A rental firm that lends spraying machines to farms needs an agricultural spraying hexacopter: an electric drone with six rotors that treats small, steep or wet plots where a tractor can't go. Each week a different farmer flies it, lands it hard, drags it over stubble and puts it back in a van unwashed. The firm wants to mend it in the yard or at the field's edge with hand tools and spare units, without soldering.

The tank must be filled, and the battery changed, between flights without tools. The machine stands in rain, dust and spray mist, and is rinsed with a garden hose. It should be a middle-priced machine: damage costs the firm more than the purchase does, but it buys whole fleets.

The maker is a small builder of light metal and plastic equipment. It can't lay up carbon fibre, and it can pay for costly moulds only where a piece repeats on every machine.

| Item | Target or limit |
|---|---|
| Yearly volume | 600 |
| Spray load | 10 litres, 10 kg |
| Flight with one load | 9 min, at a mean of 3.3 kW or less; tank emptied in that time |
| Battery, already owned | 44.4 V, 16 Ah, 195 × 150 × 72 mm, 4.2 kg, 300 A fuse inside |
| Mass with battery, tank empty | 17.5 kg at most |
| Width over turning rotors | 2.2 m at most |
| Taken apart for the van | body within 600 mm each way; nothing else over 1.0 m |
| Ground clearance, full tank | 100 mm at least |
| Level landing, full tank | 1 m/s with nothing bent |
| Treated strip | 3 m wide at least |
| Spray pressure | up to 3.5 bar |
| Filler | DIN 51 canister thread |
| Change of a damaged arm | 10 min, hand tools |

---

**What the battery and the van allow**

The pack is given: 44.4 V × 16 Ah = 710 Wh. Nine minutes at 3.3 kW take 495 Wh, 70 % of it, which is a fair depth for hired batteries. At the mass limit I would take off at 27.5 kg. With 584 mm rotors the ideal air power is then about 2.2 kW, and if 60 % of the battery's power gets that far, the draw is 3.7 kW. So I set myself 15 kg dry and 25 kg loaded, which brings a full-tank hover to about 3.2 kW.

Rotor size follows. 18 inch propellers would need about 4.1 kW for the same lift. 26 inch ones, with the same gap between discs, would span 2.21 m and break the width limit. I take 23 × 7.5 inch, with the motors 705 mm out along arms that rise 3°. The discs then clear each other by about 116 mm and span 1.98 m.

Each rotor carries 41 N in hover. For control I want twice that, 82 N. I estimate 1.3 N m at 3,500 rpm in hover and 2.6 N m at 5,000 rpm at the peak. The 6215 motor gives 1.6 N m steadily and 2.6 N m at its peak, so the propeller sits straight on it with no reducer. Its two 10 × 19 × 5 mm bearings, each rated at about 600 N static, take the 82 N thrust easily.

**The tank as the middle of the frame**

The usual choice is a flat hub with the tank slung below. One arm at full thrust brings 82 N × 0.55 m = 45 N m to its fixings. In a flat hub with about 40 mm between its plates, that is a couple of 1.1 kN. If I put the tank inside the hub, the plates stand 129 mm apart and the couple drops to about 350 N. The slung tank also needs hangers and a taller machine. So the tank is a drum between a lower ring and a deck, with six arm sockets round it. The drum holds about 8.4 litres (0.071 m² × 119 mm) and the belly through the ring another 2.

The battery lies on top, under a hinged canopy. Below the tank it would need longer legs and would sit in the mist. The price is a higher centre of gravity; on how steep a slope it still stands has to be worked out. The canopy's toggle latch has a spring catch over its lever's tip: a knock could open a plain one and free the canopy in flight.

The ring is 5 mm 6061-T6 because it takes the legs. The deck is 2.5 mm of the same alloy. Twelve turned posts tie them together.

**Arms that a farmer can break**

Folding arms pack quickly, but a bent one stays on the machine until a workshop frees it. I choose arms that plug in. Each has a 30 × 27 mm carbon tube, bought cut and drilled, bonded to an aluminium root plug and a cast motor pod. At the tube's root the moment is 82 N × 462 mm = 38 N m: about 42 MPa in the tube and 37 MPa in the plug's 26.8 mm spigot, before the local effect of the key screw's holes. Even tripled there, the plug's stress stays under half its yield of about 275 MPa; the arm's fatigue has to be tested.

The plug slides 52 mm into a glass-filled nylon socket with 0.06 mm of play. One cross bolt locks it. A plain M6 bolt in 6.6 mm holes would let the arm roll about 2° before it is tight. The tilted thrust would then make 41 N × 0.035 × 0.7 m = 1.0 N m of false yaw, about three quarters of a rotor's own torque. So the bolt is a 6 mm shoulder screw with 0.03 mm of play, which leaves about 0.1°. It clamps through steel bushes and the plug's flats, so the nylon doesn't carry the clamp and can't creep under it.

A keyed connector in the plug mates as the arm slides home. Its other half floats 0.5 mm in the socket's floor, so the bore guides the arm and the contacts don't.

**Spraying**

A separate boom would spread the nozzles freely, but it is one more thing to snag. I hang one nozzle under each of the two side motors, about 1.4 m apart, with 110° fans across the line of flight. From 1 m up they cover 1.4 + 2 × tan 55° = 4.3 m on paper. Two 015 tips pass 2 × 0.59 = 1.18 L/min at 3 bar, so ten litres last 8.5 min. The bought pump is rated at 5 L/min and 3.5 bar. Liquid runs from the sump through a strainer, a flow meter, the pump and a Y-piece into 8 mm hoses under the arms.

**Legs**

Four bent strips of 7075-T6, 36 × 4 mm, act as springs. Each yields at about 500 MPa × 96 mm³ / 65 mm = 740 N, after some 16 mm of travel, and stores 5.9 J. Four store 24 J. A 25 kg landing at 1 m/s brings 12.5 J plus about 3 J of weight.

**Current and leads**

Each motor controller is limited to 40 A. Six and the pump make 242 A at most, against 320 A from the pack, its 300 A fuse and a 250 A battery plug. A board under the battery shares this out, to the motors through 50 A fuses and 45 A plugs. With the pack's 300 A fuse alone, a crushed arm could go on drawing 250 A, and its 12 AWG leads would reach 200 °C in about 4 s. A motor's own fuse carries the controller's 40 A and blows within 15 s at 100 A, which the leads bear for about 25 s. The leads rise behind the sockets and run inside the tubes, where a loose helix lets the controller's plug be pulled out of the pod. The flight controller has its own 5 V converter, so a flooded sensor lead can't take it down. The compass sits on a tail leg, away from the heavy currents.

**How the pieces are made**

Pieces used six times, 3,600 a year, earn a mould. The sockets are moulded in PA6-GF30 with draft, then bored parallel. The pods are die-cast in A380, with 2 mm walls, 1.5° of draft and stock on the motor's seat. Tank and canopy are single large shells: rotationally moulded HDPE with rounded corners, and vacuum-formed ASA with leaning walls. Plates, tray, shelf, strap and covers are laser-cut aluminium, bent where needed. Plugs, posts, propeller seats and the acetal nozzle stems are turned. Propellers, motors, pump, latch, hinge, fuses and connectors are bought.

**Putting it together and mending it**

Legs and posts go on the ring, then the sockets, the tank, the pump and the deck. The arms are finished on the bench and slide in. Hoses, board, tray and propellers follow, then the battery and canopy. To change an arm, one takes out one bolt with a 3 mm key and an 8 mm spanner, and on a spray arm also pulls the hose from its push-in fitting and out of the arm's two hangers. A controller comes off with its pod cover. A leg hangs on two nuts. A motor's fuse is held by two screws, which a 4 mm key reaches through the tray's opening once the battery and its two straps are out. None of these repairs needs soldering, as the leads end in plugs.

**Check against the brief**

- Volume: the processes suit 600 a year. Cost: not costed; parts and moulds have to be priced before release.
- Load: met, a little over 10 litres.
- Flight time and power: 3.2 kW with a full tank, or 3.4 kW at the 15.9 kg named below. It falls as the tank empties, to a mean of about 2.5 kW against the 3.3 allowed. Met on paper, to be tested. Emptying takes 8.5 min at 3 bar; whether take-off, turns and landing fit in the half minute left has to be tried, and 02 tips fitted if not.
- Battery: it fits the tray and stays within its fuse, 242 A of 300. Met; the firm has yet to say whether its packs take this plug.
- Mass: 15 kg planned, but my sum of the pieces is nearer 15.9 kg. That is only 9 % under the limit of 17.5, so it isn't shown until a machine is weighed. Where 25 kg is a legal limit, that means filling about 9 litres, which misses the load: the firm must say if it applies, and then 0.9 kg has to come off.
- Width: met, 1.98 m of 2.2.
- Van: body about 450 × 485 × 512 mm; an arm with its propeller turned in line is 827 mm. Met, against 600 mm and 1.0 m.
- Clearance: about 110 mm under the strainer with the legs loaded, against 100. The full tank's sag comes off that and must be measured before I call it met.
- Landing: met by calculation for a level one. If it comes down on one leg, that leg will bend, and the ring, which yields at little more, may take a twist too. That stays open: the ring must be stiffened at the legs, so that they surely give first.
- Strip: to be tested, since rotor wash reshapes the fans.
- Pressure: the pump reaches 3.5 bar; the hoses and the fittings at the nozzles are rated for 10. Leaks to be tested.
- DIN 51 filler: met. It opens with the canopy shut.
- Battery change without tools: met, by latch, plug and two straps.
- Arm change in 10 min: to be timed.
- Rain, dust, spray mist and rinsing: to be tested. The motors are open, so no pressure washer.

Some weak spots could hurt someone and must be mended. The battery plug is the only isolator, and there is no stop button on the aircraft. A farmer who fills the tank reaches in among live rotors, and any switch on the body lies behind their discs. So the radio's motor cut must stop them first, and a lock-out switch, its place still to be worked out, must then bar a restart; in flight it must do nothing, or a wet contact could bring the machine down. With all six controllers at their limit, the battery plug has only 3 % in hand. That lasts only seconds, and a hover takes some 77 A (3.4 kW at 44.4 V), so I leave the thrust uncapped; a heating test at 242 A has to show that the plug bears it.

**What keeps these rotors from being hired out**

The lock-out switch isn't yet in the model that follows, and nor is the stiffer ring. Both hold up the release, and so do the pricing and the battery plug's heating test.

design.py (build123d, millimetres) builds the pieces and their assembly, and ends with product, the parts list, where each made piece names the folder of its shop programs. Its other words: bodies: what moves as one, the first standing still; joins: how the copies of a body hold; joints: a tree, each at 0 in the pose drawn; after: joints that move first; holds_by: the pair that keeps a setting, or hand, or load; stops: copies that meet at the end of a range; followers: pushed along until they touch; cables: drawn only; order: each copy with the way it comes from, and how far; show: about six seconds of the product at work; pushed: stays until it is moved on; bends: pressed aside as the other moves; carries: the load of its use; yearly: how many are made in a year; spec: the ratings, loads, sizes and flows of such a product; drives: what moves each axis; tools: tool points with their payload; balances: it walks, flies, swims or balances; tolerances: datums, sizes and fits that matter, by piece. Part 1 of 4:

FILE: design.py
"""Six-rotor crop-spraying drone, 10 litres, 12S. The nose points to -y, the two nozzle arms lie along x."""
import math
from functools import cache

from build123d import *


# Layout
ARM_ANGLES = [-60, -120, 180, 120, 60, 0]  # arms 1 to 6; 1, 3 and 5 turn clockwise
DIHEDRAL = 3
ARM_Z = 288  # where the arms' axes meet the hub's
MOTOR_U = 705  # along the arm to the motor's axis
HUB_R = 170
RING_Z, RING_T = 217, 5
DECK_Z, DECK_T = 351, 2.5
SEAL_T, SEAL_FREE = 4, 6  # under the shut canopy, and as sold
DECK_LIP = 1.5  # the deck and the seal stand out so far round the canopy's rim
RING_TOP, DECK_TOP = RING_Z + RING_T, DECK_Z + DECK_T
RIM_Z = DECK_TOP + SEAL_T
CLEAR = {3: 3.4, 4: 4.5, 5: 5.5}  # clearance holes
TAP_DRILL = {3: 2.5, 4: 3.3}
CLINCH_HOLE = {3: 4.2, 4: 5.4}
G18, G18_PITCH, G18_DRILL = 9.73, 0.907, 8.8  # G1/8 pipe thread
G14, G14_PITCH, G14_L, G14_FACE = 13.16, 1.337, 11, 18  # G1/4 pipe thread, its length and its sealing face

# Canopy
CANOPY_R, CANOPY_H, CANOPY_LEAN, CANOPY_WALL = 171, 146, 11, 2
ROOF_ROUND = 26
CHEEK_X, CHEEK_Z, CHEEK_LEAN, CHEEK_ROUND = 112, 57, 16, 9
SHOULDER_FALL, SHOULDER_ROUND = 30, 14
BAND_FRONT, BAND_TOP, BAND_HALF, BAND_END = 178, 154, 35, 58
BAND_ROUND, BAND_SLOPE, BAND_RAMP = 30, 17, 30
TAIL_FLAT = 167  # seat of the hinge and the lamp
SHELF_SCREW_Y, SHELF_SCREW_Z = 97, 122

# Tank
TANK_R, TANK_WALL, TANK_DRAFT, TANK_ROUND = 165, 3, 1, 8
TANK_H, TANK_PARTING = 125, 108  # above the ring that it rests on
GROOVE_FLOOR, GROOVE_W = 141, 80  # room for each shield's ribs and leads
NOSE_FLOOR, NOSE_W = 140, 26  # way for the pump's lead
BELLY_R, BELLY_H, SUMP_R, SUMP_H = 128, 35, 52, 56
FILLER_Y, SPOUT_R, SPOUT_ROOT_R, SPOUT_LOW, SPOUT_FALL = 246, 37, 27, 92, 15
FILLER_D, FILLER_H, FILLER_BORE, FILLER_HOLE, FILLER_FLANGE = 55, 26, 43, 48, 58  # DIN 51 canister neck, S55 x 4
OUTLET_D, OUTLET_H, OUTLET_BORE, OUTLET_HOLE, OUTLET_FLANGE = 33.2, 18, 20, 25, 44  # G1 spigot
OUTLET_Y, LEVEL_X, LEVEL_HOLE, DISH_R, DISH_H = 24, -36, 14, 62, 4

# Socket shield
SHIELD_HALF, SHIELD_WALL = 18.5, 3.5  # degrees to each side
SOCKET_L, SOCKET_D, SOCKET_BORE, SOCKET_TAPER = 52, 37, 30.6, 0.6  # the outside has draft; the bore is machined parallel
SOCKET_FLOOR, FLOOR_T, SOCKET_STOCK, SOCKET_LEAD = -SHIELD_WALL, 3, 0.2, 0.5
HOOD_UP, HOOD_DOWN, HOOD_W, HOOD_L, HOOD_WALL = 46, 42, 28, 37, 2.2
CREST_T, CREST_H = 2.4, 2  # the rib along the top of the hood
LOCK_U, LOCK_PAD, LOCK_PAD_H = 42, 18.7, 14
LOCK_D, LOCK_PLAY, LOCK_L, LOCK_HEAD, LOCK_THREAD, LOCK_NECK = 6, 0.03, 40, (10, 4.5, 3), 9.5, (3.86, 2.4)  # ISO 7379 shoulder screw 6 x 40, M5
LOCK_BUSH_D, LOCK_BUSH_L, PRESS_GRIP = 10, 7, 0.04  # a steel bush in each wall takes the shoulder and carries the clamp
FLANGE_X, FLANGE_HALF, FLANGE_T, NOTCH_HALF = 145, 36, 4, 14
RIB_Y, RIB_T = [20.5, 34.5], 2.4
POST_X, POST_Y, POST_D, POST_THREAD = 156, 26.5, 8, 12
POST_L = DECK_Z - RING_TOP
TAB_ANGLE, TAB_Z, TAB_H, TAB_W, TAB_T = 12.5, 310, 46, 21, 2.5
PEG_D, PEG_L, PEG_Y, PEG_PITCH = 2.8, 3.5, -6.5, 24

# Arm
TUBE_D, TUBE_BORE = 30, 27
COLLAR_D, COLLAR_L = 32.5, 21
PLUG_L, PLUG_BORE, PLUG_PLAY, SPIGOT_L, GLUE_GAP = SOCKET_L, 22, 0.06, 50, 0.1
PLUG_FLATS, PLUG_FLAT_L, PLUG_LEAD, COLLAR_GAP = 28.4, 49, 1.5, 0.1  # the flats run in between the socket's bushes; the bolt, not the collar, sets the depth
GUARD_D, GUARD_L = 8, 28  # the insulating sleeve between the arm's bolt and its leads
GUARD_BORE = 6.05  # as bought; its press fit in the anodised plug closes it to the bushes' size
ROOT_KEY, ROOT_KEY_HOLE, DRAIN_D, DRAIN_AT = 12, 3.1, 2.5, 6  # underneath: the screw that keys the tube to its plug, and a drain in the collar
PANEL_THREAD, PANEL_FLAT, PANEL_NUT, NOSE_D, NOSE_U = 18, 8.3, (26, 3), 15, 15  # the arm's connector, M18 x 1 with one flat
PANEL_NECK, PANEL_FLOAT, PANEL_END_FLOAT = 20, 0.5, 0.2  # its nut stops on the neck, so it floats to each side and follows the arm
BOOT_L, BOOT_W, BOOT_UP = 14, 22, 14
INSERT_SEAT, INSERT_PLAY, INSERT_U, INSERT_L, SET_SCREW_U, DIMPLE = 24, 0.1, 3, 24, 20, 1
INSERT_D = INSERT_SEAT - INSERT_PLAY
SLACK_R, SLACK_PITCH, SLACK_TURNS, SLACK_U = 9.5, 70, 4, 330  # the leads lie in the tube in a loose helix, which pays out 80 mm at the pod
COLLAR_U = HUB_R + SOCKET_L
TUBE_U = COLLAR_U + COLLAR_L
HOSE_D, HOSE_BORE, HOSE_DROP = 8, 6, 40
HANGER_W, HANGER_T = 12, 1.8
HANGER_U = {5: [310, 526], 2: [328, 566]}  # by arm index

# Motor pod
POD_CIRCLES = [(-26, 22), (0, 36), (17, 30)]  # place along the arm, radius
POD_H, POD_WALL, POD_ROOF, POD_DRAFT = 20, 2, 3.5, 1.5  # POD_H: to each side of the arm's axis
SLEEVE_D, SLEEVE_MOUTH, SLEEVE_FLOOR, SLEEVE_BORE, SLEEVE_WAY, SLEEVE_LEAD = 35, -86, -50, TUBE_D + 2 * GLUE_GAP, 26, 0.6
KEY_X, KEY_BOSS, KEY_HOLE = -58, 10, 4.1  # the screw that keys the pod to its tube
EAR_X, EAR_L, EAR_T, EAR_PITCH = -77, 14, 3, 9  # two ears under the sleeve's mouth
COVER_T = 2
COVER_SCREWS, COVER_BOSS, COVER_THREAD = [(42, 0), (-23, 22), (-23, -22)], 7, 8
PHASE_R, PHASE_GROMMET, PHASE_CHAMFER, POD_STOCK = 22, (14, 18), 0.3, 0.5  # hole and flange; the phase plug passes the bare hole
TUBE_L = MOTOR_U + SLEEVE_FLOOR - TUBE_U
ESC_X, ESC_L, ESC_W, ESC_H, ESC_SCREW_Y = 9, 50, 44, 14, 17
BLOCK_X, BLOCK_Y, BLOCK_TOP = (-14, -2), (-12, 21), 30.5  # the controller's socket block
SUPPLY_PLUG, PHASE_PLUG, ROUND_NOSE = (15, 22), (13, 18), 9  # diameter and length; the supply plug passes the root plug's bore
SUPPLY_AT, PHASE_AT = (-3, 22), (13, 21)  # the sockets: across, and above the cover
PHASE_LEAD, PHASE_WAYS, PHASE_LOOP = 3.4, [(-1.3, -2.25), (2.6, 0), (-1.3, 2.25)], (30, -20)  # the loop lets the plug reach 60 mm past the pod's rim

# Motor, 6215 size
MOTOR_D, MOTOR_H, MOTOR_PCD = 70, 38, 32
BASE_D, BASE_T, BELL_Z, BELL_TOP = 66, 6, 7, 35
VENT_R, VENT_W, VENT_ARC = 23, 9, 16  # three oblong vents in the bell's top
WINDOW_D, WINDOW_DRAIN = 16, (5, 1.5)  # four windows in the base, each drained at the rim
STATOR_D, STATOR_H, STATOR_Z, TEETH, POLES = 62, 15, 12, 24, 28
BEARING_D, BEARING_BORE, BEARING_W, BEARING_Z, BEARING_TUBE = 19, 10, 5, [3, 25], 24  # 6800
PILOT_D, PILOT_H = 6, 4

# Propeller, 23 x 7.5 inch
PROP_PITCH, PROP_HUB_D, PROP_HUB_H, PROP_BORE, PROP_PCD = 190, 27, 8, 5, 14
BLADE = [  # radius, leading edge, trailing edge, thickness, share of the full pitch
    (12, 13, -13, 6.8, 0), (24, 14, -14, 6.7, 0.04), (36, 18, -17, 6.1, 0.17), (48, 23, -21, 5.4, 0.38), (60, 28, -25, 4.9, 0.6), (73, 33, -27, 4.6, 0.8),
    (86, 36, -28, 4.4, 0.93), (101, 37, -28, 4.3, 1), (120, 35, -28, 4.1, 1), (145, 32, -26, 3.9, 1), (175, 28, -24, 3.5, 1), (205, 25, -21, 3.1, 1),
    (232, 22, -19, 2.8, 1), (254, 19, -17, 2.5, 1), (269, 16, -16, 2.2, 1), (279, 13, -14, 2, 1), (286, 9, -12, 1.8, 1), (290, 4, -10, 1.6, 1), (292, 0, -8, 1.4, 1)]
CAMBER = 0.035
SEAT_D, SEAT_H, PLATE_T = 24, 9, 2
PROP_ANGLES = [101.5, 97, 87, 94, 81, 92]

# Legs
LEG_ANGLES = [-41, 41, 139, -139]
LEG_W, LEG_T, LEG_CORNER = 36, 4, 5
LEG_BEND = 20  # the least radius for 7075-T6 of this thickness
LEG_ROOT, LEG_KNEE, LEG_SPLAY, LEG_TOE = 133, 188, 7, 260
LEG_STUDS = [142, 158]

# Nose: strap, latch and pump
STRAP_W, STRAP_T, STRAP_Y, STRAP_FLANGE, STRAP_BEND, STRAP_CORNER = 36, 3, 178, 20, 3, 3
LUG_R, LUG_OUT, LUG_Z, LUG_PITCH = 7, 5, 296, 41  # three round lugs on each edge of the strap
PUMP_Y, PUMP_W, PUMP_D, PUMP_HEAD, PUMP_H, PUMP_MOTOR = -158, 64, 52, 54, 83, 50
PUMP_OUT_Z, PUMP_IN_Z, PORT_D, PORT_L = -19, -45, 15, 14
PUMP_FACE_SCREWS, PUMP_BOSS, PUMP_BOSS_OUT, PUMP_FACE_THREAD = [(0, -14), (-20, -43), (20, -43)], 9, 1.5, 11
STRAP_SCREWS = [(-7.5, -164), (7.5, -164)]
PUMP_SCREWS, PUMP_THREAD = [(-24, -170), (24, -170)], 13
NOSE_WAY_Y = -147
LATCH_W, LATCH_T, LATCH_WIRE, LATCH_RIVET, LATCH_BASE, LATCH_HOLES = 18, 1, 2, 2.5, 36, [-8, -22]  # toggle latch 55 x 18
CATCH_X, CATCH_Z, CATCH_R, CATCH_W, CATCH_PIN, CATCH_OPEN = -30.5, 3.5, 2, 7.4, 2, 40  # its pivot lies behind the lever's tip, so a pull on the lever holds the catch shut
LEVER_Z, LEVER_R, LEVER_L = 6.2, 4.8, 31  # its pivot above the base's back, its head and its tail
BAIL_X, BAIL_Z, BAIL_L = -5, 4.6, 23  # the bail's pivot lies under the lever's, so its pull holds the lever shut, 20 degrees past dead centre
LEVER_OPEN, BAIL_FREE, BAIL_OPEN, CANOPY_OPEN = 110, 95, 170, 70
CANOPY_GIVE = 0.35  # degrees: the seal lets the canopy down so far, which takes the latch over its dead centre
KEEPER_UP, KEEPER_L, KEEPER_HOLE_X, KEEPER_PITCH, KEEPER_HOOK = 3, 11, 7, 10, 9.5  # KEEPER_UP: the hook above the canopy's rim

# Tail
HINGE_L, HINGE_LEAF, HINGE_T, HINGE_KNUCKLE, HINGE_PIN, HINGE_HOLES = 40, 20, 5, 11, 5, [(12.5, -12.5), (12.5, 12.5)]  # torque hinge, 1.2 N m against the canopy's 0.95
HINGE_SPLIT, HINGE_HOLE, HINGE_SINK = 24.8, 4.3, 8.6
BACKING_W, BACKING_H, BACKING_T, BACKING_UP = 60, 56, 2, 3
STOP_X, STOP_POST, FOOT_D, FOOT_TIP, FOOT_H, FOOT_ROUND, FOOT_PLATE, FOOT_STUD = 26, 20, 10, 8.4, 8, 0.6, 1.5, 10
FILLER_CAP_D, FILLER_CAP_H = 70, 25
GASKET_T, GASKET_FREE = 2, 2.4  # screwed down, and as sold
LAMP_UP, LAMP_HOLE = 100, 12

# Under the tank
STRAINER_D, STRAINER_H, STRAINER_PORT_Z, STRAINER_PORT = 42, 36, -12, 25
METER_L = 42
Y_ANGLE, Y_R, Y_HEADING, Y_L, Y_PITCH = -28, 149, 48, 40, 15
Y_EYE = (-3, Y_PITCH + 8)  # a socket fits on the nut beside the body
CLIP_ANGLE, CLIP_R, SPACER_L = 90, 151, 10
HOSE_Z = RING_Z - SPACER_L - PORT_D / 2
CLIP_D, CLIP_W, CLIP_T, CLIP_BEND, CLIP_HOLE, CLIP_HX, CLIP_END = HOSE_D, 10, 1.2, 1, 4.4, 12, 17

# Under the canopy
WAY_R, RING_WAY_R = 151, 148
GROMMET, SMALL_GROMMET, BUSH_BORE = (25, 29), (18, 21), 14  # hole, flange; an XT90 plug passes the large hole and an XT60I the small one
POWER_LEAD, PULSE_LEAD, SENSOR_LEAD, PUMP_LEAD, BATTERY_LEAD = 4.2, 2.6, 2.2, 4.5, 8
ARM_WAYS = [(3, -3, POWER_LEAD), (3, 3, POWER_LEAD), (3, 7.8, PULSE_LEAD)]  # where the leads pass a grommet: outward, across, diameter
SENSOR_WAY = (-5.5, -7, SENSOR_LEAD)
SENSOR_ARMS = [1, 2, 3]  # behind whose shields the leads of flow meter, level switch and compass rise
SEAL_W, FOAM_T, FOAM_L, FOAM_W, FOAM_CORNER, FOAM_SET = 6, 6, 56, 34, 4, 4  # FOAM_SET: its thickness under load
BOARD_R, BOARD_T, BOARD_Z, BOARD_SCREW_R = 76, 2, DECK_Z + 8, 50
BOARD_SCREWS_AT = [30, 150, 210, 330]
FUSE_W, FUSE_L, FUSE_T, FUSE_PITCH, FUSE_BODY, FUSE_SINK = 12, 41, 1.5, 30, (18, 8), 2  # FUSE_SINK: its body hangs so far below its tabs
TERMINAL_D, TERMINAL_H, TERMINAL_PIN = 10, 5, 7  # M5
FUSES_AT = [(x, y) for y in (-22, 22) for x in (-14, 0, 14)]  # below the tray's opening
FUSE_ENDS = [(x, y + end) for x, y in FUSES_AT for end in (-FUSE_PITCH / 2, FUSE_PITCH / 2)]
TONGUE_NECK, TONGUE_HALF, TONGUE_END = 92, 38, 141  # the board reaches out from under the tray to the nose
PUMP_PLUG_ANGLE, CONTROL_ANGLE, METER_ANGLE, LEVEL_ANGLE = -30, 90, -150, 150
XT60, XT90 = (15.6, 17.4, 8.2, 7.2, 16.4, 2.7, 16), (20.8, 27.1, 10.3, 10.9, 24.6, 3.8, 21)  # width, length, height, pitch, pins behind the mouth, their holes, length of the plug
MOUTH_R, CONTROL_PINS, PULSE_ACROSS = 78, 14, 15.5
FEED_PINS, FEED_ACROSS, LEVEL_ACROSS, FEED_LEAD = 6, -6, 8, 1.6  # the fused feeds of compass, satellite receiver and lamp leave beside the level switch's plug
MAIN_Y, MAIN_SOCKET, MAIN_PLUG_H, MAIN_NOSE = -127, (46, 20, 22), 38, 14  # the battery's connector stands upright, ahead of the pack
MAIN_PITCH, MAIN_PIN, MAIN_EAR_X, MAIN_EAR_T = 20, 7, 30, 3
MAIN_HOLE = MAIN_PIN + 0.3  # room for the solder to rise
TRAY_POST, TRAY_UP, TRAY_T, TRAY_W, TRAY_LIP, TRAY_BEND, TRAY_CORNER = 66, 30, 2, 162, 18, 2, 4
BATTERY_L, BATTERY_W, BATTERY_H = 195, 150, 72
BELT_Y, BELT_W, BELT_T, BELT_PLAY = 38, 25, 1.5, 2.5
BUFFER_W, BUFFER_T, BUFFER_SET = 12, 6, 4.5  # BUFFER_SET: with the pack in
CONTROLLER_Y, CONTROLLER = 127, (82, 44, 16)
PORT_PINS, PORT_PITCH, PORT_H, PORT_IN, PORT_OUT = 6, 11, 4.2, 4, 3  # its JST GH sockets
RECEIVER_R, RECEIVER = 120, (36, 56, 13)
SHELF_Z, SHELF_T, SHELF_BAR, SHELF_SPINE, SHELF_BEND = 112, 1.5, 16, 64, 2
GNSS_Y, GNSS_D, GNSS_H = -55, 60, 16
COMPASS, COMPASS_DOWN, COMPASS_CLIP_DOWN, TIE_W, TIE_T = (30, 24, 10), 105, 62, 3.6, 1.2  # inside the left tail leg, a third of a metre from the pack and the pump
LEAD_CLIP, LEAD_CLIP_T, THIN_LEAD, AERIAL_LEAD = 16, 1.5, 2.6, 1.4
LEADS_X, LEADS_UP, LEADS_TAIL = 22, 48, 154  # the way of the canopy's leads: down its tail wall and along the hinge
TRAY_Z = DECK_TOP + TRAY_UP
BATTERY_Z = TRAY_Z + TRAY_T + FOAM_SET
BOARD_TOP = BOARD_Z + BOARD_T

# Nozzles
STEM_D, STEM_L, STEM_FLANGE_D, STEM_PORT_Z, STEM_FLAT, STEM_BORE = 26, 54, 48, -32, 10.5, 5
STEM_SLEEVE_D, STEM_SLEEVE_L, STEM_SLEEVE_R, STEM_SLEEVE_HOLE, STEM_NIP = 7.1, 8, 18, 7.3, 0.04  # two M4 standoffs in the cover pass the flange and take the screws' clamp
STEM_FLANGE_T, HEAD_ROOM = STEM_SLEEVE_L - COVER_T + STEM_NIP, 7  # HEAD_ROOM: holes over the controller's screws
SHANK_D, SHANK_L, GLAND_D, GLAND_L, SHANK_PLAY = 14, 8, 10.5, 15, 0.1  # the stem's socket for the nozzle's plug-in shank
NOZZLE_RING, GLAND_GROOVE, GLAND_UP = (8, 1.5), (1.2, 2.1), 11.8  # O-ring 8 x 1.5, squeezed 20 %; its groove's depth from the bore, and width
PIN_D, PIN_L, PIN_WALL, PIN_Y, PIN_UP = 3, 20, 0.25, 6, 4.5  # ISO 13337; it lies along a flat in the shank, and so holds and clocks the nozzle
BLEED_D, BLEED_L, BLEED_GRIP = 14, 15, 8
NOZZLE_L, NOZZLE_D, VALVE_Z, VALVE_TILT, CAP_D, CAP_H = 38, 22, -14, 15, 30, 23
GUARD_EAR = (7, 2.5, 6)  # two ears under the cap shield the tip
FITTING_L, FITTING_AF, COLLAR_OUT, HOSE_IN = 38, 15, 6, 16  # HOSE_IN: depth of a hose in a push-in port

# Aerial
AERIAL_ANGLE, AERIAL_R, AERIAL_L = 30, 183, 195

EDGE = 0.5  # chamfer on turned ends

ON_FLOOR = (Align.CENTER, Align.CENTER, Align.MIN)
HANGING = (Align.CENTER, Align.CENTER, Align.MAX)
DOWN = Rot(180, 0, 0)
ALONG_X = Rot(0, 90, 0)


def sin(degrees):
    return math.sin(math.radians(degrees))


def cos(degrees):
    return math.cos(math.radians(degrees))


def tan(degrees):
    return math.tan(math.radians(degrees))


def polar(r, degrees, across=0):
    return (r * cos(degrees) - across * sin(degrees), r * sin(degrees) + across * cos(degrees))


def arm_frame(k):
    """X runs out along arm k from the hub's axis."""
    return Rot(0, 0, ARM_ANGLES[k]) * Pos(0, 0, ARM_Z) * Rot(0, -DIHEDRAL, 0)


def pod_frame(k):
    return arm_frame(k) * Pos(MOTOR_U, 0, 0)


def creases(part):
    """The edges at which two faces meet at an angle."""
    normals = {}
    for face in part.faces():
        for edge in face.edges():
            normals.setdefault(edge, []).append(face.normal_at(edge.position_at(0.5)))
    return [edge for edge, n in normals.items() if len(n) == 2 and n[0].get_angle(n[1]) > 5]


def belt_outline(circles, inset=0):
    """The outline of a belt round circles (x, radius) that lie in a row."""
    with BuildSketch() as outline:
        for (x0, r0), (x1, r1) in zip(circles, circles[1:]):
            s = (r0 - r1) / (x1 - x0)
            c = math.sqrt(1 - s * s)
            a, b = r0 - inset, r1 - inset
            Polygon((x0 + a * s, -a * c), (x1 + b * s, -b * c), (x1 + b * s, b * c), (x0 + a * s, a * c), align=None)
        for x, r in circles:
            with Locations((x, 0)):
                Circle(r - inset)
    return outline.sketch


def wedge_x(root, tip):
    """A drafted block along X between two rectangles (x, y0, y1, z0, z1)."""
    with BuildPart() as block:
        for x, y0, y1, z0, z1 in (root, tip):
            with BuildSketch(Plane.YZ.offset(x)):
                with Locations(((y0 + y1) / 2, (z0 + z1) / 2)):
                    Rectangle(abs(y1 - y0), abs(z1 - z0))
        loft(ruled=True)
    return block.part


def cone_x(x0, d0, x1, d1):
    with BuildPart() as cone:
        with BuildSketch():
            Polygon((x0, 0), (x1, 0), (x1, d1 / 2), (x0, d0 / 2), align=None)
        revolve(axis=Axis.X)
    return cone.part


def bent_section(points, t, radius):
    """The section of a strip of thickness t whose middle runs through points, bent to that inside radius."""
    with BuildSketch() as strip:
        with BuildLine():
            FilletPolyline(*points, radius=radius + t / 2)
        trace(line_width=t)
    return strip.sketch.clean()


# ---------------------------------------------------------------- canopy
NOSE_WALL = Plane((0, -BAND_FRONT, 0), x_dir=(0, sin(CANOPY_LEAN), cos(CANOPY_LEAN)), z_dir=(0, -cos(CANOPY_LEAN), sin(CANOPY_LEAN)))  # x runs up the wall
TAIL_WALL = Plane((0, TAIL_FLAT, 0), x_dir=(0, -sin(CANOPY_LEAN), cos(CANOPY_LEAN)), z_dir=(0, cos(CANOPY_LEAN), sin(CANOPY_LEAN)))
SHELF_SCREW_X = CHEEK_X - (SHELF_SCREW_Z - CHEEK_Z) * tan(CHEEK_LEAN)
SHELF_SCREWS = [Plane((s * SHELF_SCREW_X, y, SHELF_SCREW_Z), z_dir=(s * cos(CHEEK_LEAN), 0, sin(CHEEK_LEAN))).location for s in (1, -1) for y in (-SHELF_SCREW_Y, SHELF_SCREW_Y)]


@cache
def canopy_form(inset=0, below=0):
    """The canopy as a solid, inset from its skin and carried on below its rim."""
    rim, top, lean = CANOPY_R - inset / cos(CANOPY_LEAN), CANOPY_H - inset, tan(CANOPY_LEAN)
    half = BAND_HALF - inset * tan(22.5)
    with BuildPart() as form:
        with BuildSketch(Plane.XZ):
            with BuildLine():
                FilletPolyline((rim + below * lean, -below), (rim - top * lean, top), (0, top), radius=ROOF_ROUND - inset)
                Polyline((0, top), (0, -below), (rim + below * lean, -below))
            make_face()
        revolve(axis=Axis.Z)
        with BuildSketch(Plane.XZ) as cheeks:  # a flat and a shoulder on each side
            Polygon((CHEEK_X, CHEEK_Z), (CHEEK_X + 80, CHEEK_Z - 80 * tan(SHOULDER_FALL)), (CHEEK_X + 80, CHEEK_Z + 110), (CHEEK_X - 110 * tan(CHEEK_LEAN), CHEEK_Z + 110), align=None)
            fillet(cheeks.vertices().sort_by_distance((CHEEK_X, CHEEK_Z))[0], SHOULDER_ROUND)
            if inset:
                offset(amount=inset)
            mirror(about=Plane.YZ)
        extrude(amount=200, both=True, mode=Mode.SUBTRACT)
        fillet([e for e in creases(form.part) if e.center().Z > 5], CHEEK_ROUND - inset)
        split(bisect_by=TAIL_WALL.offset(-inset), keep=Keep.BOTTOM)
        with BuildPart() as band:  # the raised band from the nose over the roof
            for x, sunk in ((-half - BAND_SLOPE, inset + BAND_SLOPE), (-half, inset), (half, inset), (half + BAND_SLOPE, inset + BAND_SLOPE)):
                front, high, end = BAND_FRONT - sunk / cos(CANOPY_LEAN), BAND_TOP - sunk, BAND_END - sunk * tan(BAND_RAMP / 2)
                with BuildSketch(Plane.YZ.offset(x)) as side:
                    Polygon((-front - below * lean, -below), (end + 60, -below), (end + 60, high - 60 * tan(BAND_RAMP)), (end, high), (-front + high * lean, high), align=None)
                    fillet(side.vertices().group_by(Axis.Y)[-1], BAND_ROUND - sunk)
            loft(ruled=True)
            fillet([e for e in band.edges() if abs(abs(e.center().X) - half) < 0.01 and e.center().Z > 0 and e.center().Y < BAND_END + 55], 10 - inset)
    return form.part


def make_canopy():
    with BuildPart() as canopy:
        add(canopy_form())
        add(canopy_form(CANOPY_WALL, 5), mode=Mode.SUBTRACT)
        for place, d in CANOPY_HOLES:
            with Locations(place):
                Cylinder(d / 2, 4 * CANOPY_WALL, mode=Mode.SUBTRACT)
    return canopy.part


# ---------------------------------------------------------------- tank
@cache
def tank_form(inset=0):
    """The tank as a solid, inset from its skin; its shoulder lies on z = 0."""
    with BuildPart() as form:
        with BuildSketch(Plane.XY.offset(TANK_PARTING)):
            Circle(TANK_R - inset)
            with PolarLocations(GROOVE_FLOOR + 20, 6):
                RectangleRounded(40 + 2 * inset, GROOVE_W + 2 * inset, 5 + inset, mode=Mode.SUBTRACT)
            with Locations((0, -NOSE_FLOOR - 20)):
                RectangleRounded(NOSE_W + 2 * inset, 40 + 2 * inset, 5 + inset, mode=Mode.SUBTRACT)
            offset(amount=inset - TANK_ROUND - 3, kind=Kind.ARC)  # in and out again rounds the grooves' edges
            offset(amount=TANK_ROUND + 3 - inset, kind=Kind.ARC)
        extrude(amount=TANK_H - inset - TANK_PARTING, taper=TANK_DRAFT)
        extrude(form.faces().sort_by(Axis.Z)[0], amount=TANK_PARTING - inset, taper=TANK_DRAFT)
        fillet(form.edges().group_by(Axis.Z)[0] + form.edges().group_by(Axis.Z)[-1], TANK_ROUND - inset)
        with BuildPart() as spout:  # the filler reaches out between the two tail arms
            plan = Pos(0, 0, TANK_PARTING) * Rot(0, 0, 90) * belt_outline([(TANK_R - 45, SPOUT_ROOT_R), (FILLER_Y, SPOUT_R)], inset)
            extrude(plan, amount=TANK_H - inset - TANK_PARTING, taper=TANK_DRAFT)
            extrude(spout.faces().sort_by(Axis.Z)[0], amount=TANK_PARTING - 10, taper=TANK_DRAFT)
            split(bisect_by=Plane((0, FILLER_Y + SPOUT_R, SPOUT_LOW), z_dir=(0, -sin(SPOUT_FALL), cos(SPOUT_FALL))).offset(inset))
            fillet(creases(spout.part), TANK_ROUND - inset)
        with BuildSketch(Plane.XZ) as belly:
            fall = math.degrees(math.atan2(SUMP_H - BELLY_H, BELLY_R - SUMP_R))
            Polygon((0, 10), (0, -SUMP_H + inset), (SUMP_R - inset * tan(fall / 2), -SUMP_H + inset), (BELLY_R - inset, -BELLY_H + inset * tan(45 - fall / 2)), (BELLY_R - inset + (BELLY_H + 10) * tan(TANK_DRAFT), 10), align=None)
            fillet([v for v in belly.vertices() if v.X > 1 and v.Y < 0], 2 * TANK_ROUND - inset)
        revolve(axis=Axis.Z)
        fillet(form.edges().filter_by(GeomType.CIRCLE).filter_by(lambda e: abs(e.center().Z - inset) < 0.01 and BELLY_R - 5 < e.radius < BELLY_R + 2), 2 + inset)
        with BuildSketch(Plane.XZ):  # a dish stiffens the roof
            sink = inset * tan(10)
            Polygon((0, TANK_H + 5), (0, TANK_H - DISH_H - inset), (DISH_R + sink, TANK_H - DISH_H - inset), (DISH_R + sink + (DISH_H + inset + 5) / tan(20), TANK_H + 5), align=None)
        revolve(axis=Axis.Z, mode=Mode.SUBTRACT)
    return form.part


TANK_HOLES = [((0, FILLER_Y, TANK_H), -1, FILLER_HOLE), ((0, OUTLET_Y, -SUMP_H), 1, OUTLET_HOLE), ((LEVEL_X, 0, -SUMP_H), 1, LEVEL_HOLE)]  # place, way in, diameter


def make_tank():
    with BuildPart() as tank:
        add(tank_form())
        add(tank_form(TANK_WALL), mode=Mode.SUBTRACT)
        for place, _, d in TANK_HOLES:
            with Locations(place):
                Cylinder(d / 2, 3 * TANK_WALL, mode=Mode.SUBTRACT)
    return tank.part


# ---------------------------------------------------------------- socket shield: X runs along the arm from the drum's skin
HUB_IN_SHIELD = Pos(-HUB_R, 0, 0) * Rot(0, DIHEDRAL, 0) * Pos(0, 0, -ARM_Z)
TAB_PLACES = [Rot(0, 0, s * TAB_ANGLE) * Pos(HUB_R, 0, TAB_Z) * Rot(90 - 90 * s, 0, 0) for s in (1, -1)]


def drum(r, z0=RING_Z - 60, z1=DECK_Z + 60):
    """A cylinder about the hub's axis, as the shield sees it."""
    return HUB_IN_SHIELD * Pos(0, 0, z0) * Rot(0, 0, 180) * Solid.make_cylinder(r, z1 - z0)


def panel_section(d, play=0):
    """The receptacle's barrel; its flat clocks it in the socket's floor."""
    with BuildSketch(Plane.YZ) as barrel:
        Circle(d / 2 + play)
        with Locations((0, PANEL_FLAT + play + 2)):
            Rectangle(d, 4, mode=Mode.SUBTRACT)
    return barrel.sketch


def socket_core():
    """The bore as moulded, with draft and stock, and the hole in its floor."""
    mouth = SOCKET_BORE - 2 * SOCKET_STOCK
    with BuildPart() as core:
        add(cone_x(SOCKET_FLOOR, mouth - 2 * (SOCKET_L - SOCKET_FLOOR) * tan(SOCKET_TAPER), SOCKET_L, mouth))
        extrude(Pos(SOCKET_FLOOR, 0, 0) * panel_section(PANEL_NECK, PANEL_FLOAT), amount=-FLOOR_T)
    return core.part


def hood(inset=0):
    """Flares from a little behind the socket's mouth to the wall, above and below."""
    with BuildPart() as flare:
        with BuildSketch(Plane.YZ.offset(-8)):
            with Locations((0, (HOOD_UP - HOOD_DOWN) / 2)):
                RectangleRounded(HOOD_W - 2 * inset, HOOD_UP + HOOD_DOWN - 2.2 * inset, 11 - inset)
        with BuildSketch(Plane.YZ.offset(SOCKET_L - 4)):
            RectangleRounded(HOOD_W - 10 - 2 * inset, SOCKET_D - 2 - 2.2 * inset, 8.5 - inset)
        loft(ruled=True)
        split(bisect_by=Plane.YZ.offset(HOOD_L - inset), keep=Keep.BOTTOM)
    return flare.part


def hood_pockets():
    """The hood is cored out from behind."""
    with BuildPart() as pockets:
        add(hood(HOOD_WALL))
        add(cone_x(-9, SOCKET_D - 1.6, SOCKET_L, SOCKET_D - 0.4), mode=Mode.SUBTRACT)
    return pockets.solids()


@cache
def shield_moulding():
    inner = HUB_R - SHIELD_WALL
    with BuildPart() as inside:  # flanges and ribs, upright in the hub
        for y in RIB_Y:
            for s in (1, -1):
                add(wedge_x((HUB_R, s * (y - RIB_T / 2 - 0.1), s * (y + RIB_T / 2 + 0.1), RING_TOP + 1, DECK_Z - 1), (FLANGE_X + 2, s * (y - RIB_T / 2 + 0.2), s * (y + RIB_T / 2 - 0.2), RING_TOP + 1, DECK_Z - 1)))
        draft = (HUB_R - FLANGE_X) * tan(1)
        for (low, high), (tip_low, tip_high) in (((DECK_Z - FLANGE_T, DECK_Z),) * 2, ((RING_TOP, RING_TOP + FLANGE_T + 0.8), (RING_TOP, RING_TOP + FLANGE_T + 0.8 - (HUB_R - FLANGE_X) * tan(DIHEDRAL + 1)))):
            for s in (1, -1):
                add(wedge_x((HUB_R, s * NOTCH_HALF, s * (FLANGE_HALF + 1), low, high), (FLANGE_X, s * (NOTCH_HALF + draft), s * (FLANGE_HALF + 1 - draft), tip_low, tip_high)))
        Cylinder(inner + 1, 2 * DECK_TOP, rotation=(0, 0, 180), mode=Mode.INTERSECT)
        with BuildSketch(Plane.XZ.rotated((0, 0, -SHIELD_HALF))):  # the curved wall
            Polygon((inner, RING_TOP), (HUB_R, RING_TOP), (HUB_R, DECK_Z), (inner, DECK_Z), align=None)
        revolve(axis=Axis.Z, revolution_arc=2 * SHIELD_HALF)
    with BuildPart() as shield:
        add(cone_x(-8, SOCKET_D + 2 * (SOCKET_L + 8) * tan(SOCKET_TAPER), SOCKET_L, SOCKET_D))
        add(hood())
        add(wedge_x((-4, -CREST_T / 2, CREST_T / 2, 0, HOOD_UP + CREST_H - 2), (HOOD_L + 6, -CREST_T / 3, CREST_T / 3, 0, SOCKET_D / 2 + CREST_H + 1.5)))
        pad = LOCK_PAD + (LOCK_U + 13) * tan(SOCKET_TAPER)
        tip, half = LOCK_PAD - 3 * tan(SOCKET_TAPER), LOCK_PAD_H / 2
        add(wedge_x((-8, -pad, pad, -half - 0.5, half + 0.5), (SOCKET_L - 1, -tip, tip, 0.5 - half, half - 0.5)))  # seats for the bolt's bushes
        add(drum(inner + 1), mode=Mode.SUBTRACT)
        add(HUB_IN_SHIELD * inside.part)
        add(cone_x(SOCKET_FLOOR - FLOOR_T, SOCKET_D, -1, SOCKET_D + 1))  # the floor that carries the receptacle
        add(hood_pockets(), mode=Mode.SUBTRACT)
        add(socket_core(), mode=Mode.SUBTRACT)
    return shield.part


BUSH_SEAT = (Pos(LOCK_U, LOCK_PAD + 1, 0) * Rot(-90, 0, 0), LOCK_BUSH_D, 2 * LOCK_PAD + 4)  # reamed in line through both walls
SHIELD_HOLES = [  # mouth, pointing out of the hole; diameter; depth
    *[(HUB_IN_SHIELD * Pos(POST_X, y, z) * Rot(turn, 0, 0), POST_D + 0.1, 2 * FLANGE_T + 1) for y in (-POST_Y, POST_Y) for z, turn in ((DECK_Z, 0), (RING_TOP, 180))],
    *[(HUB_IN_SHIELD * tab * Pos(0, PEG_Y, z) * Rot(0, 90, 0), PEG_D + 0.2, SHIELD_WALL + 1.5) for tab in TAB_PLACES for z in (-PEG_PITCH / 2, PEG_PITCH / 2)]]


def make_shield():
    with BuildPart() as shield:
        add(shield_moulding())
        with BuildSketch():  # the bore and its lead-in
            Polygon((SOCKET_FLOOR, 0), (SOCKET_L, 0), (SOCKET_L, SOCKET_BORE / 2 + SOCKET_LEAD), (SOCKET_L - SOCKET_LEAD, SOCKET_BORE / 2), (SOCKET_FLOOR, SOCKET_BORE / 2), align=None)
        revolve(axis=Axis.X, mode=Mode.SUBTRACT)
        for mouth, d, depth in (BUSH_SEAT, *SHIELD_HOLES):
            with Locations(mouth * Pos(0, 0, 1)):
                Cylinder(d / 2, depth + 1, align=HANGING, mode=Mode.SUBTRACT)
    return shield.part


def make_tab():
    """The arrow beside a socket that tells the sense of its arm; X points out of the drum."""
    with BuildPart() as tab:
        with BuildSketch(Plane.YZ.offset(-2)) as arrow:
            w, h = TAB_W / 2, TAB_H / 2
            Polygon((-w, -h), (0, -h), (w + 1, 0), (0, h), (-w, h), align=None)
            fillet(arrow.vertices(), 4)
        extrude(amount=TAB_T + 3, taper=3)
        with Locations((-HUB_R, 0, 0)):
            Cylinder(HUB_R + TAB_T, 2 * TAB_H, rotation=(0, 0, 180), mode=Mode.INTERSECT)
            Cylinder(HUB_R, 2 * TAB_H, rotation=(0, 0, 180), mode=Mode.SUBTRACT)
        with Locations(*[Pos(1, PEG_Y, z) * Rot(0, 90, 0) for z in (-PEG_PITCH / 2, PEG_PITCH / 2)]):
            Cylinder(PEG_D / 2, PEG_L + 1, align=HANGING)
    return tab.part


# ---------------------------------------------------------------- arm
PLUG_D = SOCKET_BORE - PLUG_PLAY
SPIGOT_D = TUBE_BORE - 2 * GLUE_GAP
PLUG_PROFILE = [  # radius, z; the socket's mouth is at z = 0
    (PLUG_D / 2 - PLUG_LEAD, -PLUG_L), (PLUG_D / 2, PLUG_LEAD - PLUG_L), (PLUG_D / 2, COLLAR_GAP), (COLLAR_D / 2, COLLAR_GAP), (COLLAR_D / 2, COLLAR_L - 0.5), (COLLAR_D / 2 - 0.5, COLLAR_L),
    (SPIGOT_D / 2, COLLAR_L), (SPIGOT_D / 2, COLLAR_L + SPIGOT_L - 0.6), (SPIGOT_D / 2 - 0.6, COLLAR_L + SPIGOT_L)]
GUARD = Pos(0, 0, LOCK_U - SOCKET_L) * Rot(90, 0, 0)  # each z points out of its hole; the plug's x points down
SET_SCREW = Pos(0, 0, SET_SCREW_U - SOCKET_L) * Rot(0, 90, 0)
ROOT_KEY_AT = Pos(0, 0, COLLAR_L + ROOT_KEY) * Rot(0, 90, 0)
DRAIN = Pos(0, 0, DRAIN_AT) * Rot(0, 90, 0)


def make_root_plug():
    with BuildPart() as plug:
        with BuildSketch(Plane.XZ):
            r, top, seat, floor = PLUG_BORE / 2, COLLAR_L + SPIGOT_L, INSERT_SEAT / 2, INSERT_U + INSERT_L - PLUG_L
            Polygon((r, floor), (seat, floor), (seat, EDGE - PLUG_L), (seat + EDGE, -PLUG_L), *PLUG_PROFILE, (r + EDGE, top), (r, top - EDGE), align=None)
        revolve(axis=Axis.Z)
        with Locations((0, 0, -PLUG_L)), GridLocations(0, PLUG_FLATS + 4, 1, 2):  # the flats
            Box(PLUG_D, 4, PLUG_FLAT_L, align=ON_FLOOR, mode=Mode.SUBTRACT)
        with Locations(GUARD):
            Cylinder(GUARD_D / 2, COLLAR_D, mode=Mode.SUBTRACT)
        with Locations(SET_SCREW, ROOT_KEY_AT):  # M3
            Cylinder(1.5, COLLAR_D, align=ON_FLOOR, mode=Mode.SUBTRACT)
        with Locations(DRAIN):
            Cylinder(DRAIN_D / 2, COLLAR_D, align=ON_FLOOR, mode=Mode.SUBTRACT)
    return plug.part


@cache
def pod_room():
    """The hollow for the motor controller, open below."""
    with BuildPart() as room:
        extrude(Pos(0, 0, -POD_H - 2) * belt_outline(POD_CIRCLES, POD_WALL + (POD_H - 2) * tan(POD_DRAFT)), amount=2 * POD_H + 2 - POD_ROOF, taper=POD_DRAFT)
        fillet(room.edges().group_by(Axis.Z)[-1], 1.5)
        with Locations(*[(x, y, -POD_H - 2) for x, y in COVER_SCREWS]):
            Cone(COVER_BOSS / 2, COVER_BOSS / 2 + 2 * POD_H * tan(POD_DRAFT), 2 * POD_H + 2, align=ON_FLOOR, mode=Mode.SUBTRACT)
    return room.part


@cache
def pod_form():
    """The pod as a solid, with stock on the motor's seat."""
    with BuildPart() as form:
        extrude(belt_outline(POD_CIRCLES), amount=POD_H + POD_STOCK, taper=POD_DRAFT)
        fillet(form.edges().group_by(Axis.Z)[-1], 2.5)
        extrude(form.faces().sort_by(Axis.Z)[0], amount=POD_H, taper=POD_DRAFT)
        with Locations(Pos(SLEEVE_MOUTH, 0, 0) * Rot(0, 90, 0)):
            Cylinder(SLEEVE_D / 2, POD_CIRCLES[0][0] - SLEEVE_MOUTH, align=ON_FLOOR)
        with BuildSketch(Plane.XY.offset(POD_H / 2)):
            with Locations((KEY_X, 0)):
                Circle(KEY_BOSS / 2 + POD_H / 2 * tan(4))
        extrude(amount=POD_H / 2 + POD_STOCK, taper=4)
        sleeve = form.faces().filter_by(GeomType.CYLINDER).filter_by(lambda face: face.bounding_box().min.X < SLEEVE_MOUTH + 1)
        fillet([edge for edge in sleeve.edges() if edge.geom_type == GeomType.BSPLINE], 1)
        with BuildSketch(Plane.XY.offset(-POD_H / 2)):
            with Locations((EAR_X, -EAR_PITCH / 2), (EAR_X, EAR_PITCH / 2)):
                SlotOverall(EAR_L + POD_H * tan(4), EAR_T + POD_H * tan(4))
        extrude(amount=-POD_H / 2, taper=4)
        sleeve = form.faces().filter_by(GeomType.CYLINDER).sort_by(SortBy.AREA)[-1]
        fillet([edge for edge in sleeve.edges() if abs(edge.center().X - EAR_X) < EAR_L / 2 + 1 and edge.center().Z < -POD_H / 2], 1)
    return form.part


MOTOR_SCREWS = [polar(MOTOR_PCD / 2, 45 + 90 * i) for i in range(4)]
POD_WAY = [(SLEEVE_FLOOR + 16, 0), (SLEEVE_FLOOR + 16, SLEEVE_WAY / 2 - 16 * tan(2)), (SLEEVE_FLOOR, SLEEVE_WAY / 2)]


def make_pod():
    with BuildPart() as pod:
        add(pod_form())
        split(bisect_by=Plane.XY.offset(POD_H), keep=Keep.BOTTOM)
        add(pod_room(), mode=Mode.SUBTRACT)
        with BuildSketch():  # the tube's seat with its lead-in, and the way for the leads
            Polygon((SLEEVE_MOUTH, 0), *POD_WAY, (SLEEVE_FLOOR, SLEEVE_BORE / 2), (SLEEVE_MOUTH + SLEEVE_LEAD, SLEEVE_BORE / 2), (SLEEVE_MOUTH, SLEEVE_BORE / 2 + SLEEVE_LEAD), align=None)
        revolve(axis=Axis.X, mode=Mode.SUBTRACT)
        with Locations(*[(x, y, POD_H) for x, y in MOTOR_SCREWS]):
            Hole(CLEAR[4] / 2, 2 * POD_ROOF)
        with Locations((0, -PHASE_R, POD_H)):
            CounterSinkHole(PHASE_GROMMET[0] / 2, PHASE_GROMMET[0] / 2 + PHASE_CHAMFER, 2 * POD_ROOF, 90)
        with Locations(*[(x, y, -POD_H) for x, y in COVER_SCREWS]):
            Cylinder(1.5, COVER_THREAD, align=ON_FLOOR, mode=Mode.SUBTRACT)
            Cylinder(TAP_DRILL[3] / 2, COVER_THREAD + 2, align=ON_FLOOR, mode=Mode.SUBTRACT)
        with Locations((KEY_X, 0, POD_H)):
            Hole(2, POD_H / 2)
    return pod.part


def make_pod_cover():
    """Shuts the pod from below and cools the motor controller."""
    with BuildPart() as cover:
        with BuildSketch():
            add(belt_outline(POD_CIRCLES, 0.6))
            with Locations(*COVER_SCREWS, (0, -ESC_SCREW_Y), (0, ESC_SCREW_Y)):
                Circle(CLEAR[3] / 2, mode=Mode.SUBTRACT)
            with Locations((-34, 0)):
                Circle(2, mode=Mode.SUBTRACT)  # drain
        extrude(amount=COVER_T)
    return cover.part


STEM_SLEEVES = [polar(STEM_SLEEVE_R, angle) for angle in (45, 225)]


def make_nozzle_pod_cover():
    """Also carries a nozzle's stem, on two standoffs whose heads lie flush under the controller."""
    with BuildPart() as cover:
        add(make_pod_cover())
        with Locations(*STEM_SLEEVES):
            Hole(STEM_SLEEVE_D / 2)
    return cover.part


def hanger_windows():
    """The seat of the tube, the eye for the hose and the opening between them."""
    with BuildSketch() as windows:
        add(belt_outline([(0, TUBE_D / 2), (HOSE_DROP, HOSE_D / 2)]))
        Circle(TUBE_D / 2 + HANGER_T, mode=Mode.SUBTRACT)
        with Locations((HOSE_DROP, 0)):
            Circle(HOSE_D / 2 + HANGER_T + 0.2, mode=Mode.SUBTRACT)
        offset(amount=-1.2)
        offset(amount=1.2)
        Circle(TUBE_D / 2 + GLUE_GAP / 2)
        with Locations((HOSE_DROP, 0)):
            Circle(HOSE_D / 2 + 0.2)
    return windows.sketch


def make_hose_hanger():
    with BuildPart() as hanger:
        extrude(belt_outline([(0, TUBE_D / 2 + HANGER_T), (HOSE_DROP, HOSE_D / 2 + HANGER_T + 0.2)]), amount=HANGER_W / 2, both=True, taper=1)
        extrude(hanger_windows(), amount=HANGER_W / 2, both=True, taper=-0.7, mode=Mode.SUBTRACT)
    return hanger.part


# ---------------------------------------------------------------- propeller
def blade_section(row, side):
    """Points of the back and of the face at one radius, both from -y to +y, for a propeller that turns clockwise."""
    r, lead, trail, thick, share = row
    slope, chord, back, face = share * PROP_PITCH / (2 * math.pi * r), lead - trail, [], []
    for i in range(11):
        s = (1 - cos(18 * i)) / 2  # from the trailing edge
        y = trail + chord * s
        mid = y * slope + 4 * CAMBER * share * chord * (s * (1 - s) - 0.2)
        half = thick / 2 * math.sqrt(max(4 * s * (1 - s), 0)) ** (0.6 + 0.3 * share) * (1 + 0.55 * share * (s - 0.55))
        back.append(Vector(side * r, -side * y, mid + half))
        face.append(Vector(side * r, -side * y, mid - half))
    return back[::-side], face[::-side]


@cache
def propeller_blades():
    """One loft from tip to tip."""
    rows = [(row, -1) for row in BLADE[::-1]] + [(row, 1) for row in BLADE]
    return Solid.make_loft([Wire([Edge.make_spline(points, parameters=list(range(11))) for points in blade_section(row, side)]) for row, side in rows])


PROP_SCREWS = [polar(PROP_PCD / 2, 120 * i) for i in range(3)]


@cache
def make_propeller_cw():
    """A bought carbon lay-up, balanced by its maker; the hub is solid."""
    with BuildPart() as prop:
        add(propeller_blades())
        with BuildSketch():
            Circle(PROP_HUB_D / 2 + 0.3)
        extrude(amount=PROP_HUB_H / 2, both=True, taper=4)
        Hole(PROP_BORE / 2)
        with Locations(*PROP_SCREWS):
            Hole(CLEAR[3] / 2)
    return prop.part


def make_propeller_ccw():
    with BuildPart() as prop:
        add(make_propeller_cw())
        mirror(about=Plane.XZ, mode=Mode.REPLACE)
    return prop.part


SEAT_SPIGOT_D, SEAT_SPIGOT_H = PROP_BORE - 0.05, PROP_HUB_H + PLATE_T + 2


def make_propeller_seat():
    with BuildPart() as seat:
        Cylinder(SEAT_D / 2, SEAT_H, align=ON_FLOOR)
        Cylinder(SEAT_SPIGOT_D / 2, SEAT_H + SEAT_SPIGOT_H, align=ON_FLOOR)
        chamfer(seat.edges().filter_by(GeomType.CIRCLE).filter_by(lambda e: e.radius > 5 or e.center().Z > SEAT_H + 1), EDGE)
        Cylinder(PILOT_D / 2, PILOT_H + 0.5, align=ON_FLOOR, mode=Mode.SUBTRACT)  # centres it on the motor
        with Locations(*PROP_SCREWS):
            Hole(CLEAR[3] / 2)
    return seat.part


def make_propeller_plate():
    with BuildPart() as plate:
        with BuildSketch():
            Circle(PROP_HUB_D / 2)
            Circle(PROP_BORE / 2 + 0.15, mode=Mode.SUBTRACT)
            with Locations(*PROP_SCREWS):
                Circle(CLEAR[3] / 2, mode=Mode.SUBTRACT)
        extrude(amount=PLATE_T)
    return plate.part


# ---------------------------------------------------------------- legs
LEG_HEEL = LEG_KNEE + (RING_Z - LEG_T) * tan(LEG_SPLAY)
LEG_LINE = [(LEG_ROOT, RING_Z - LEG_T / 2), (LEG_KNEE, RING_Z - LEG_T / 2), (LEG_HEEL, LEG_T / 2), (LEG_TOE, LEG_T / 2)]


def make_leg():
    with BuildPart() as leg:
        extrude(Plane.XZ * bent_section(LEG_LINE, LEG_T, LEG_BEND), amount=LEG_W / 2, both=True)
        ends = leg.edges().filter_by(Axis.Z).group_by(Axis.X)
        fillet(ends[0] + ends[-1], LEG_CORNER)
        with Locations(*[(x, 0, RING_Z) for x in LEG_STUDS]):
            Hole(CLEAR[5] / 2, 2 * LEG_T)
    return leg.part

POSTS = [polar(POST_X, a, y) for a in ARM_ANGLES for y in (-POST_Y, POST_Y)]
WAYS = [polar(WAY_R, a) for a in ARM_ANGLES]
RING_WAYS = [*[polar(RING_WAY_R, a) for a in ARM_ANGLES], (0, NOSE_WAY_Y)]  # those with no lead drain the shields
LEG_STUD_PLACES = [polar(r, a) for a in LEG_ANGLES for r in LEG_STUDS]
HOSE_STUDS = [polar(Y_R, Y_ANGLE), polar(CLIP_R, CLIP_ANGLE)]
TRAY_POSTS = [(x, y) for x in (-TRAY_POST, TRAY_POST) for y in (-TRAY_POST, TRAY_POST)]
BOARD_SCREWS = [polar(BOARD_SCREW_R, a) for a in BOARD_SCREWS_AT]
MAIN_SCREWS = [(x, MAIN_Y) for x in (-MAIN_EAR_X, MAIN_EAR_X)]
HINGE_Z = DECK_TOP + HINGE_KNUCKLE / 2
HINGE_Y = TAIL_FLAT + (HINGE_KNUCKLE / 2 + (RIM_Z - HINGE_Z) * sin(CANOPY_LEAN)) / cos(CANOPY_LEAN)
HINGE_SCREWS = [(x, HINGE_Y + y) for y, x in HINGE_HOLES]
OPEN_SLOPE = 90 + CANOPY_LEAN - CANOPY_OPEN  # of the tail wall, as it lies on the two rubber stops
STOP_RISE = DECK_TOP + STOP_POST + FOOT_H - FOOT_ROUND - HINGE_Z
STOP_Y = HINGE_Y + FOOT_TIP / 2 - FOOT_ROUND + (STOP_RISE * cos(OPEN_SLOPE) + FOOT_ROUND - HINGE_KNUCKLE / 2) / sin(OPEN_SLOPE)
STOPS = [(-STOP_X, STOP_Y), (STOP_X, STOP_Y)]
AERIAL_AT, AERIAL_HOLE = polar(AERIAL_R, AERIAL_ANGLE), 6.5  # SMA bulkhead


def rim_outline(inset=0):
    """The canopy's rim in plan."""
    with BuildSketch() as rim:
        Circle(CANOPY_R - inset)
        half, front = BAND_HALF - inset * tan(22.5), BAND_FRONT - inset
        Polygon((-half, -front), (half, -front), (half + 30, 30 - front), (-half - 30, 30 - front), align=None)
        with Locations((0, TAIL_FLAT - inset + 10)):
            Rectangle(200, 20, mode=Mode.SUBTRACT)
    return rim.sketch


def make_deck():
    with BuildPart() as deck:
        with BuildSketch() as plan:
            add(rim_outline(-DECK_LIP))
            with Locations((0, STOP_Y + 7)):  # the tail carries the hinge and its stops, and clears the filler cap
                RectangleRounded(2 * STOP_X + 14, 60, 7, align=(Align.CENTER, Align.MAX))
            with Locations((0, FILLER_Y)):
                Circle(FILLER_CAP_D / 2 + 7, mode=Mode.SUBTRACT)
            with Locations(Rot(0, 0, AERIAL_ANGLE) * Pos(AERIAL_R - 20, 0)):
                SlotCenterToCenter(40, 18)
            for places, d in ((POSTS + STRAP_SCREWS, CLEAR[4]), (WAYS, GROMMET[0]), ([(0, NOSE_WAY_Y)], SMALL_GROMMET[0]), (TRAY_POSTS + STOPS, 4),
                              (BOARD_SCREWS + MAIN_SCREWS, CLINCH_HOLE[3]), (HINGE_SCREWS, CLINCH_HOLE[4]), ([AERIAL_AT], AERIAL_HOLE)):
                with Locations(*places):
                    Circle(d / 2, mode=Mode.SUBTRACT)
        extrude(amount=DECK_T)
    return deck.part


def make_tank_ring():
    """Carries the tank by its shoulder, and the legs."""
    with BuildPart() as ring:
        with BuildSketch():
            Circle(HUB_R - 1)
            with Locations((0, -STRAP_Y + 20)):
                RectangleRounded(PUMP_W, 40, 4)
            Circle(BELLY_R + 3, mode=Mode.SUBTRACT)
            for places, d in ((POSTS + STRAP_SCREWS + PUMP_SCREWS, CLEAR[4]), (LEG_STUD_PLACES, 5), (HOSE_STUDS, 4), (RING_WAYS, SMALL_GROMMET[0])):
                with Locations(*places):
                    Circle(d / 2, mode=Mode.SUBTRACT)
        extrude(amount=RING_T)
    return ring.part


def make_post():
    """Ties the two plates together and locates a shield between them."""
    with BuildPart() as post:
        Cylinder(POST_D / 2, POST_L, align=ON_FLOOR)
        chamfer(post.edges().filter_by(GeomType.CIRCLE), EDGE)
        with Locations(Rot(180, 0, 0), Pos(0, 0, POST_L)):
            Cylinder(2, POST_THREAD, align=HANGING, mode=Mode.SUBTRACT)
            Cylinder(TAP_DRILL[4] / 2, POST_THREAD + 3, align=HANGING, mode=Mode.SUBTRACT)
    return post.part


KEEPER = Pos(0, 0, RIM_Z) * NOSE_WALL.location * Pos(KEEPER_UP, 0, 0)
BAIL_END = (KEEPER * Pos(LATCH_WIRE / 2, 0, BAIL_Z)).position  # in the keeper's hook
BAIL_TILT = math.degrees(math.asin((BAIL_END.Y + STRAP_Y + BAIL_Z) / BAIL_L))
LATCH = Plane((0, -STRAP_Y, BAIL_END.Z - BAIL_L * cos(BAIL_TILT) - BAIL_X), x_dir=(0, 0, 1), z_dir=(0, -1, 0)).location
BAIL = LATCH * Pos(BAIL_X, 0, BAIL_Z) * Rot(0, BAIL_TILT, 0)
STRAP_LINE = [(STRAP_FLANGE - STRAP_Y, RING_TOP + STRAP_T / 2), (STRAP_T / 2 - STRAP_Y, RING_TOP + STRAP_T / 2), (STRAP_T / 2 - STRAP_Y, DECK_Z - STRAP_T / 2), (STRAP_FLANGE - STRAP_Y, DECK_Z - STRAP_T / 2)]


def strap_lugs():
    with BuildSketch(Plane.XZ.offset(STRAP_Y)) as lugs:
        with Locations((0, LUG_Z)), GridLocations(STRAP_W + 2 * (LUG_OUT - LUG_R), LUG_PITCH, 2, 3):
            Circle(LUG_R)
    return lugs.sketch


def make_nose_strap():
    """Runs down the nose from plate to plate, carries the latch and covers the pump's lead."""
    with BuildPart() as strap:
        extrude(Plane.YZ * bent_section(STRAP_LINE, STRAP_T, STRAP_BEND), amount=STRAP_W / 2, both=True)
        fillet(strap.edges().filter_by(Axis.Z).group_by(Axis.Y)[-1], STRAP_CORNER)
        extrude(strap_lugs(), amount=STRAP_T, dir=(0, 1, 0))
        with Locations(*[(x, y, DECK_Z) for x, y in STRAP_SCREWS]):
            Cylinder(CLINCH_HOLE[4] / 2, POST_L, align=HANGING, mode=Mode.SUBTRACT)
        with Locations(*[LATCH * Pos(x, 0, 0) for x in LATCH_HOLES]):
            Cylinder(CLINCH_HOLE[3] / 2, STRAP_T, align=HANGING, mode=Mode.SUBTRACT)
    return strap.part


TRAY_HALF = BATTERY_L / 2 + BUFFER_SET + TRAY_T / 2
TRAY_LINE = [(-TRAY_HALF, TRAY_LIP), (-TRAY_HALF, TRAY_T / 2), (TRAY_HALF, TRAY_T / 2), (TRAY_HALF, TRAY_LIP)]
SIDE_X, SIDE_W = BATTERY_W / 2 + BUFFER_SET, 2 * (BELT_Y - BELT_PLAY) - BELT_W  # a lip on each side, between the straps


def tray_cutouts():
    with BuildSketch() as cut:
        with Locations(*TRAY_POSTS):
            Circle(CLEAR[4] / 2)
        with GridLocations(BATTERY_W + 20, 2 * BELT_Y, 2, 2):  # the straps lie in these notches
            RectangleRounded(20, BELT_W + 2 * BELT_PLAY, 2)
        with GridLocations(2 * (SIDE_X - TRAY_BEND) + 20, 0, 2, 1):  # where the side lips begin
            Rectangle(20, 2 * BELT_Y)
        RectangleRounded(56, 120, 12)
    return cut.sketch


def make_battery_tray():
    with BuildPart() as tray:
        extrude(Plane.YZ * bent_section(TRAY_LINE, TRAY_T, TRAY_BEND), amount=TRAY_W / 2, both=True)
        fillet(tray.edges().filter_by(Axis.Y).group_by(Axis.Z)[-1], TRAY_CORNER)
        extrude(tray_cutouts(), amount=TRAY_T, dir=(0, 0, 1), mode=Mode.SUBTRACT)
        with BuildPart() as lip:
            x = SIDE_X + TRAY_T / 2
            extrude(Plane.XZ * bent_section([(BATTERY_W / 2 - 5, TRAY_T / 2), (x, TRAY_T / 2), (x, TRAY_LIP)], TRAY_T, TRAY_BEND), amount=SIDE_W / 2, both=True)
            fillet(lip.edges().filter_by(Axis.X).group_by(Axis.Z)[-1], TRAY_CORNER)
        add(lip.part, rotation=(0, 0, 180))
    return tray.part


def shelf_x(z):
    """The middle of the shelf's tabs, which lie against the canopy's flats."""
    return CHEEK_X - (z - CHEEK_Z) * tan(CHEEK_LEAN) - (CANOPY_WALL + SHELF_T / 2) / cos(CHEEK_LEAN)


SHELF_LINE = [(s * shelf_x(z), z) for s, z in ((-1, SHELF_SCREW_Z + 6), (-1, SHELF_Z - SHELF_T / 2), (1, SHELF_Z - SHELF_T / 2), (1, SHELF_SCREW_Z + 6))]


def shelf_cutouts():
    with BuildSketch() as cut:
        with GridLocations(SHELF_SPINE + 120, 0, 2, 1):
            RectangleRounded(120, 2 * SHELF_SCREW_Y - SHELF_BAR, 20)
        with Locations((0, 5), (0, 58)):
            Circle(20)
    return cut.sketch
